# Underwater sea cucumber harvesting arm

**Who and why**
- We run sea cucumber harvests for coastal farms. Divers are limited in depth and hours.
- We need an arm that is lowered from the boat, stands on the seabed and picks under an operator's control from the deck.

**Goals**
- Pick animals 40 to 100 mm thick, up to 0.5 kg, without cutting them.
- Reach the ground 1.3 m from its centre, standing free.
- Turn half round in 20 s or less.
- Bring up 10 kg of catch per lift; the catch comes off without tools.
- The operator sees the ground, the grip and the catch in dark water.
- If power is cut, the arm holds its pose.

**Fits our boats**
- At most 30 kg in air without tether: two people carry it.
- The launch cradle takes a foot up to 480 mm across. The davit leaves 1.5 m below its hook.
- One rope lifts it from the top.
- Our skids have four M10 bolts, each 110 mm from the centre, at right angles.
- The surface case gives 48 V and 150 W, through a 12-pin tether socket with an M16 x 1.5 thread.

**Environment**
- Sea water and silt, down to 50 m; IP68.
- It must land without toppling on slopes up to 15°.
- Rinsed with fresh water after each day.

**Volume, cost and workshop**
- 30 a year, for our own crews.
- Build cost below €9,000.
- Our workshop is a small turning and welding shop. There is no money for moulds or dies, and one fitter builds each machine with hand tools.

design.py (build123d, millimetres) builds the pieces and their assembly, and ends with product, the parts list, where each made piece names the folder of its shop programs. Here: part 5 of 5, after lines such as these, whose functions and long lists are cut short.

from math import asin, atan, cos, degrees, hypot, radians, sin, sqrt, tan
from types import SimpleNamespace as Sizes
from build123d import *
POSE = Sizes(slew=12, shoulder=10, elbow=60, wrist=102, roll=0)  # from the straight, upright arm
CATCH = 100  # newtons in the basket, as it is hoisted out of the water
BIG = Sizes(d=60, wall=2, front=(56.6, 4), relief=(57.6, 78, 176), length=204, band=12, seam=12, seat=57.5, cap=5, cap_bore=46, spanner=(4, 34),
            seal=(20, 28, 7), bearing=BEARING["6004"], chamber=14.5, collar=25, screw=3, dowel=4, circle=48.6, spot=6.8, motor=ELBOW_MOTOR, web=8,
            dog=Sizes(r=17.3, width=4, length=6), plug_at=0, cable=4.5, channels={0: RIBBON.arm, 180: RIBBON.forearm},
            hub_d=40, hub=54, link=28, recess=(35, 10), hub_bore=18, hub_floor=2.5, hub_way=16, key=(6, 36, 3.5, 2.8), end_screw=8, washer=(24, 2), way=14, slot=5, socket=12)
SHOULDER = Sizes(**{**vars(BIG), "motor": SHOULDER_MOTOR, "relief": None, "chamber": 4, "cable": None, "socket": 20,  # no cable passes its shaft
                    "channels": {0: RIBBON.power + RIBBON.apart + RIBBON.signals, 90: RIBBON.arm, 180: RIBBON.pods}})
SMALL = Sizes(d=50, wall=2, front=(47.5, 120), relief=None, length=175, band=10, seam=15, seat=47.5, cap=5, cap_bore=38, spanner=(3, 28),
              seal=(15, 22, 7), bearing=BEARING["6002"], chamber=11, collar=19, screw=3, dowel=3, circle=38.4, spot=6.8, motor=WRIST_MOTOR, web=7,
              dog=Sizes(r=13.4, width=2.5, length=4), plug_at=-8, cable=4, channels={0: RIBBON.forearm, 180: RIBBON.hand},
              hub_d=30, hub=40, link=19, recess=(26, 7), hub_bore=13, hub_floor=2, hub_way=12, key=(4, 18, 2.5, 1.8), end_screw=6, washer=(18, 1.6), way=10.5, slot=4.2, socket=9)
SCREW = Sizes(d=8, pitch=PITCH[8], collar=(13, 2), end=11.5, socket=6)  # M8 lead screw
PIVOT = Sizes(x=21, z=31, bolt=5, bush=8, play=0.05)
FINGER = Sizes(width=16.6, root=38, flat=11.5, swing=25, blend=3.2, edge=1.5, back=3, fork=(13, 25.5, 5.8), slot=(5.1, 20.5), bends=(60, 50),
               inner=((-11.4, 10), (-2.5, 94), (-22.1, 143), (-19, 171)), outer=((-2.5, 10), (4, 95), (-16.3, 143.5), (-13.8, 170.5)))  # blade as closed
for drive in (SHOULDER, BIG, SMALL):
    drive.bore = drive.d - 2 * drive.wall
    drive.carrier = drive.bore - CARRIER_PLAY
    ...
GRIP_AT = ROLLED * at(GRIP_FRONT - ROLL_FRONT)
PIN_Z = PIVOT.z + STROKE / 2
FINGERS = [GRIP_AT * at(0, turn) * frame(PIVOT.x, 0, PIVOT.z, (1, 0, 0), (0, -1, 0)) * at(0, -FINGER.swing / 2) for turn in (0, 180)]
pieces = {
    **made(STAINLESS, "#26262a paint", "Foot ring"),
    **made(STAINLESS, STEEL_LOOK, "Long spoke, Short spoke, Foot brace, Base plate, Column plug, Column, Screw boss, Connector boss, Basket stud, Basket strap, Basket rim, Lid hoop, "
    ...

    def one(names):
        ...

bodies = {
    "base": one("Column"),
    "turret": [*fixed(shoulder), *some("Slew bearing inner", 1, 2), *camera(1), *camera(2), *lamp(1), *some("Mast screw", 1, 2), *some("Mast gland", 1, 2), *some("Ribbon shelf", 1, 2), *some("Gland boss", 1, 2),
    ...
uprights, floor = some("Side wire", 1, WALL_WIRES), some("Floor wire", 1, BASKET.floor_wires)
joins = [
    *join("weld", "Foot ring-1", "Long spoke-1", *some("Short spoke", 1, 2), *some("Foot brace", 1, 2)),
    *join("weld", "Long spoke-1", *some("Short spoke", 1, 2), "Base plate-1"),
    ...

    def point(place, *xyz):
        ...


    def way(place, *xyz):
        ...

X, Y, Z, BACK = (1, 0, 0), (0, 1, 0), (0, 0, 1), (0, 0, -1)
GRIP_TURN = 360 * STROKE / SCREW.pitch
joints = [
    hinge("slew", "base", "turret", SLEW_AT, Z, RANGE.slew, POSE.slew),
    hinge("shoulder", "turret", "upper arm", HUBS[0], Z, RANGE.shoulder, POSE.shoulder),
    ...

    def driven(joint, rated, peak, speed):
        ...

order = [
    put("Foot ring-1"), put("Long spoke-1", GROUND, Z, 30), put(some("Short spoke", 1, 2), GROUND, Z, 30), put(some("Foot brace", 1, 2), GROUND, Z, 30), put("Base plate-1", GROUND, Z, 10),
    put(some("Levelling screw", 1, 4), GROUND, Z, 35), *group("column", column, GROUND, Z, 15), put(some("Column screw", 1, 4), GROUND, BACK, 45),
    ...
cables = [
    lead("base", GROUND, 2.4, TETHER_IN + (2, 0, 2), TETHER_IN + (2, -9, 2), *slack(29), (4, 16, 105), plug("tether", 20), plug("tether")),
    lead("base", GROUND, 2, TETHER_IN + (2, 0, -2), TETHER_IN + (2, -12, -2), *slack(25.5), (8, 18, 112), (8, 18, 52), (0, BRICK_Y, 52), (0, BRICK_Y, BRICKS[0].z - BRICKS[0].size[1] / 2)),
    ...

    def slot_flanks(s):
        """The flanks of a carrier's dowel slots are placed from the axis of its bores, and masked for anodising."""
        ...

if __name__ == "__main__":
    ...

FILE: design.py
    product = {
        "name": "Underwater sea cucumber harvesting arm",
        "yearly": 30,
        "pieces": pieces,
        "bodies": bodies,
        "joins": joins,
        "tolerances": {"Shoulder carrier": slot_flanks(SHOULDER), "Drive carrier": slot_flanks(BIG), "Wrist carrier": slot_flanks(SMALL)},
        "joints": joints,
        "couples": [{"follows": "rod", "drive": "grip", "ratio": -SCREW.pitch / 360, "between": one("Grip rod, Lead screw")}],

        "loops": [{"between": [body, "rod"], "type": "slot", "at": point(GRIP_AT, 0, 0, PIN_Z), "axis": way(GRIP_AT, *Y), "along": way(place, *X)} for body, place in zip(("right finger", "left finger"), FINGERS)],
        # With its payload and at full stretch, the arm asks 53.5, 23 and 6 N m of shoulder, elbow and wrist in water, where it works; 46, 18 and 4 empty; 71, 30 and 7.4 in air.
        # The controller works the shoulder's moment out from the encoders and the tilt sensor, and holds it to the rated 50 N m: empty it reaches everywhere, loaded to 1.4 m.
        # On deck it is run folded. The shoulder's head is the elbow's with a last stage 16 mm longer; at its peak the hexagon of 42CrMo4 bears 145 MPa, and dowels take the case's torque.
        "drives": [driven("Slew", 15, 25, 15), driven("Shoulder", 50, 75, 10), driven("Elbow", 30, 50, 15), driven("Wrist", 8, 12, 20), driven("Roll", 3, 4.5, 45), driven("Grip", 0.3, 0.5, 900)],
        # Free-standing, the controller finds the plumb line from the tilt sensor on its board and the centre of weight from the absolute encoders, and keeps
        # that line within 160 mm of the ring's middle; the edge is at 208. On level ground that allows picks to 0.62 m out, and less downhill; it would tip at 0.85 m.
        # If the foot lands more than 10 degrees out of level the arm stays folded, and if it sinks by 1 degree during a reach the arm draws back.
        # Folded over the basket for lowering, it stands on a slope of 23 degrees; as drawn, on 9. It reaches farther only where it is bolted down through its spokes.
        "tools": [{"on": "Grip nose-1", "at": point(GRIP_AT, 0, 0, PIVOT.z + FINGER.inner[2][1]), "payload_kg": 0.5}],
        "carries": [{"on": floor, "newtons": CATCH}],
        "cables": cables,
        "order": order,  # each weldment is bored, reamed or tapped, pickled and leak-tested before it is filled, and cables are drawn in as their links go on
        "show": [{"move": {"slew": 60, "shoulder": 12, "elbow": 62, "wrist": -62, "roll": 60}, "seconds": 1.6},
                 {"move": {"shoulder": 28, "elbow": 53, "wrist": -73}, "seconds": 0.7},
                 {"move": {"grip": 0.9 * GRIP_TURN}, "seconds": 0.7},
                 {"move": {"shoulder": -12, "elbow": 50, "wrist": -30}, "seconds": 1},
                 {"move": {"slew": -POSE.slew, "shoulder": -38, "elbow": 58, "wrist": -12, "roll": 0}, "seconds": 1.4},
                 {"move": {"grip": 0}, "seconds": 0.6}],
        "spec": {"grams": 23000, "volts": 48, "watts": 150, "ip": 68},
    }
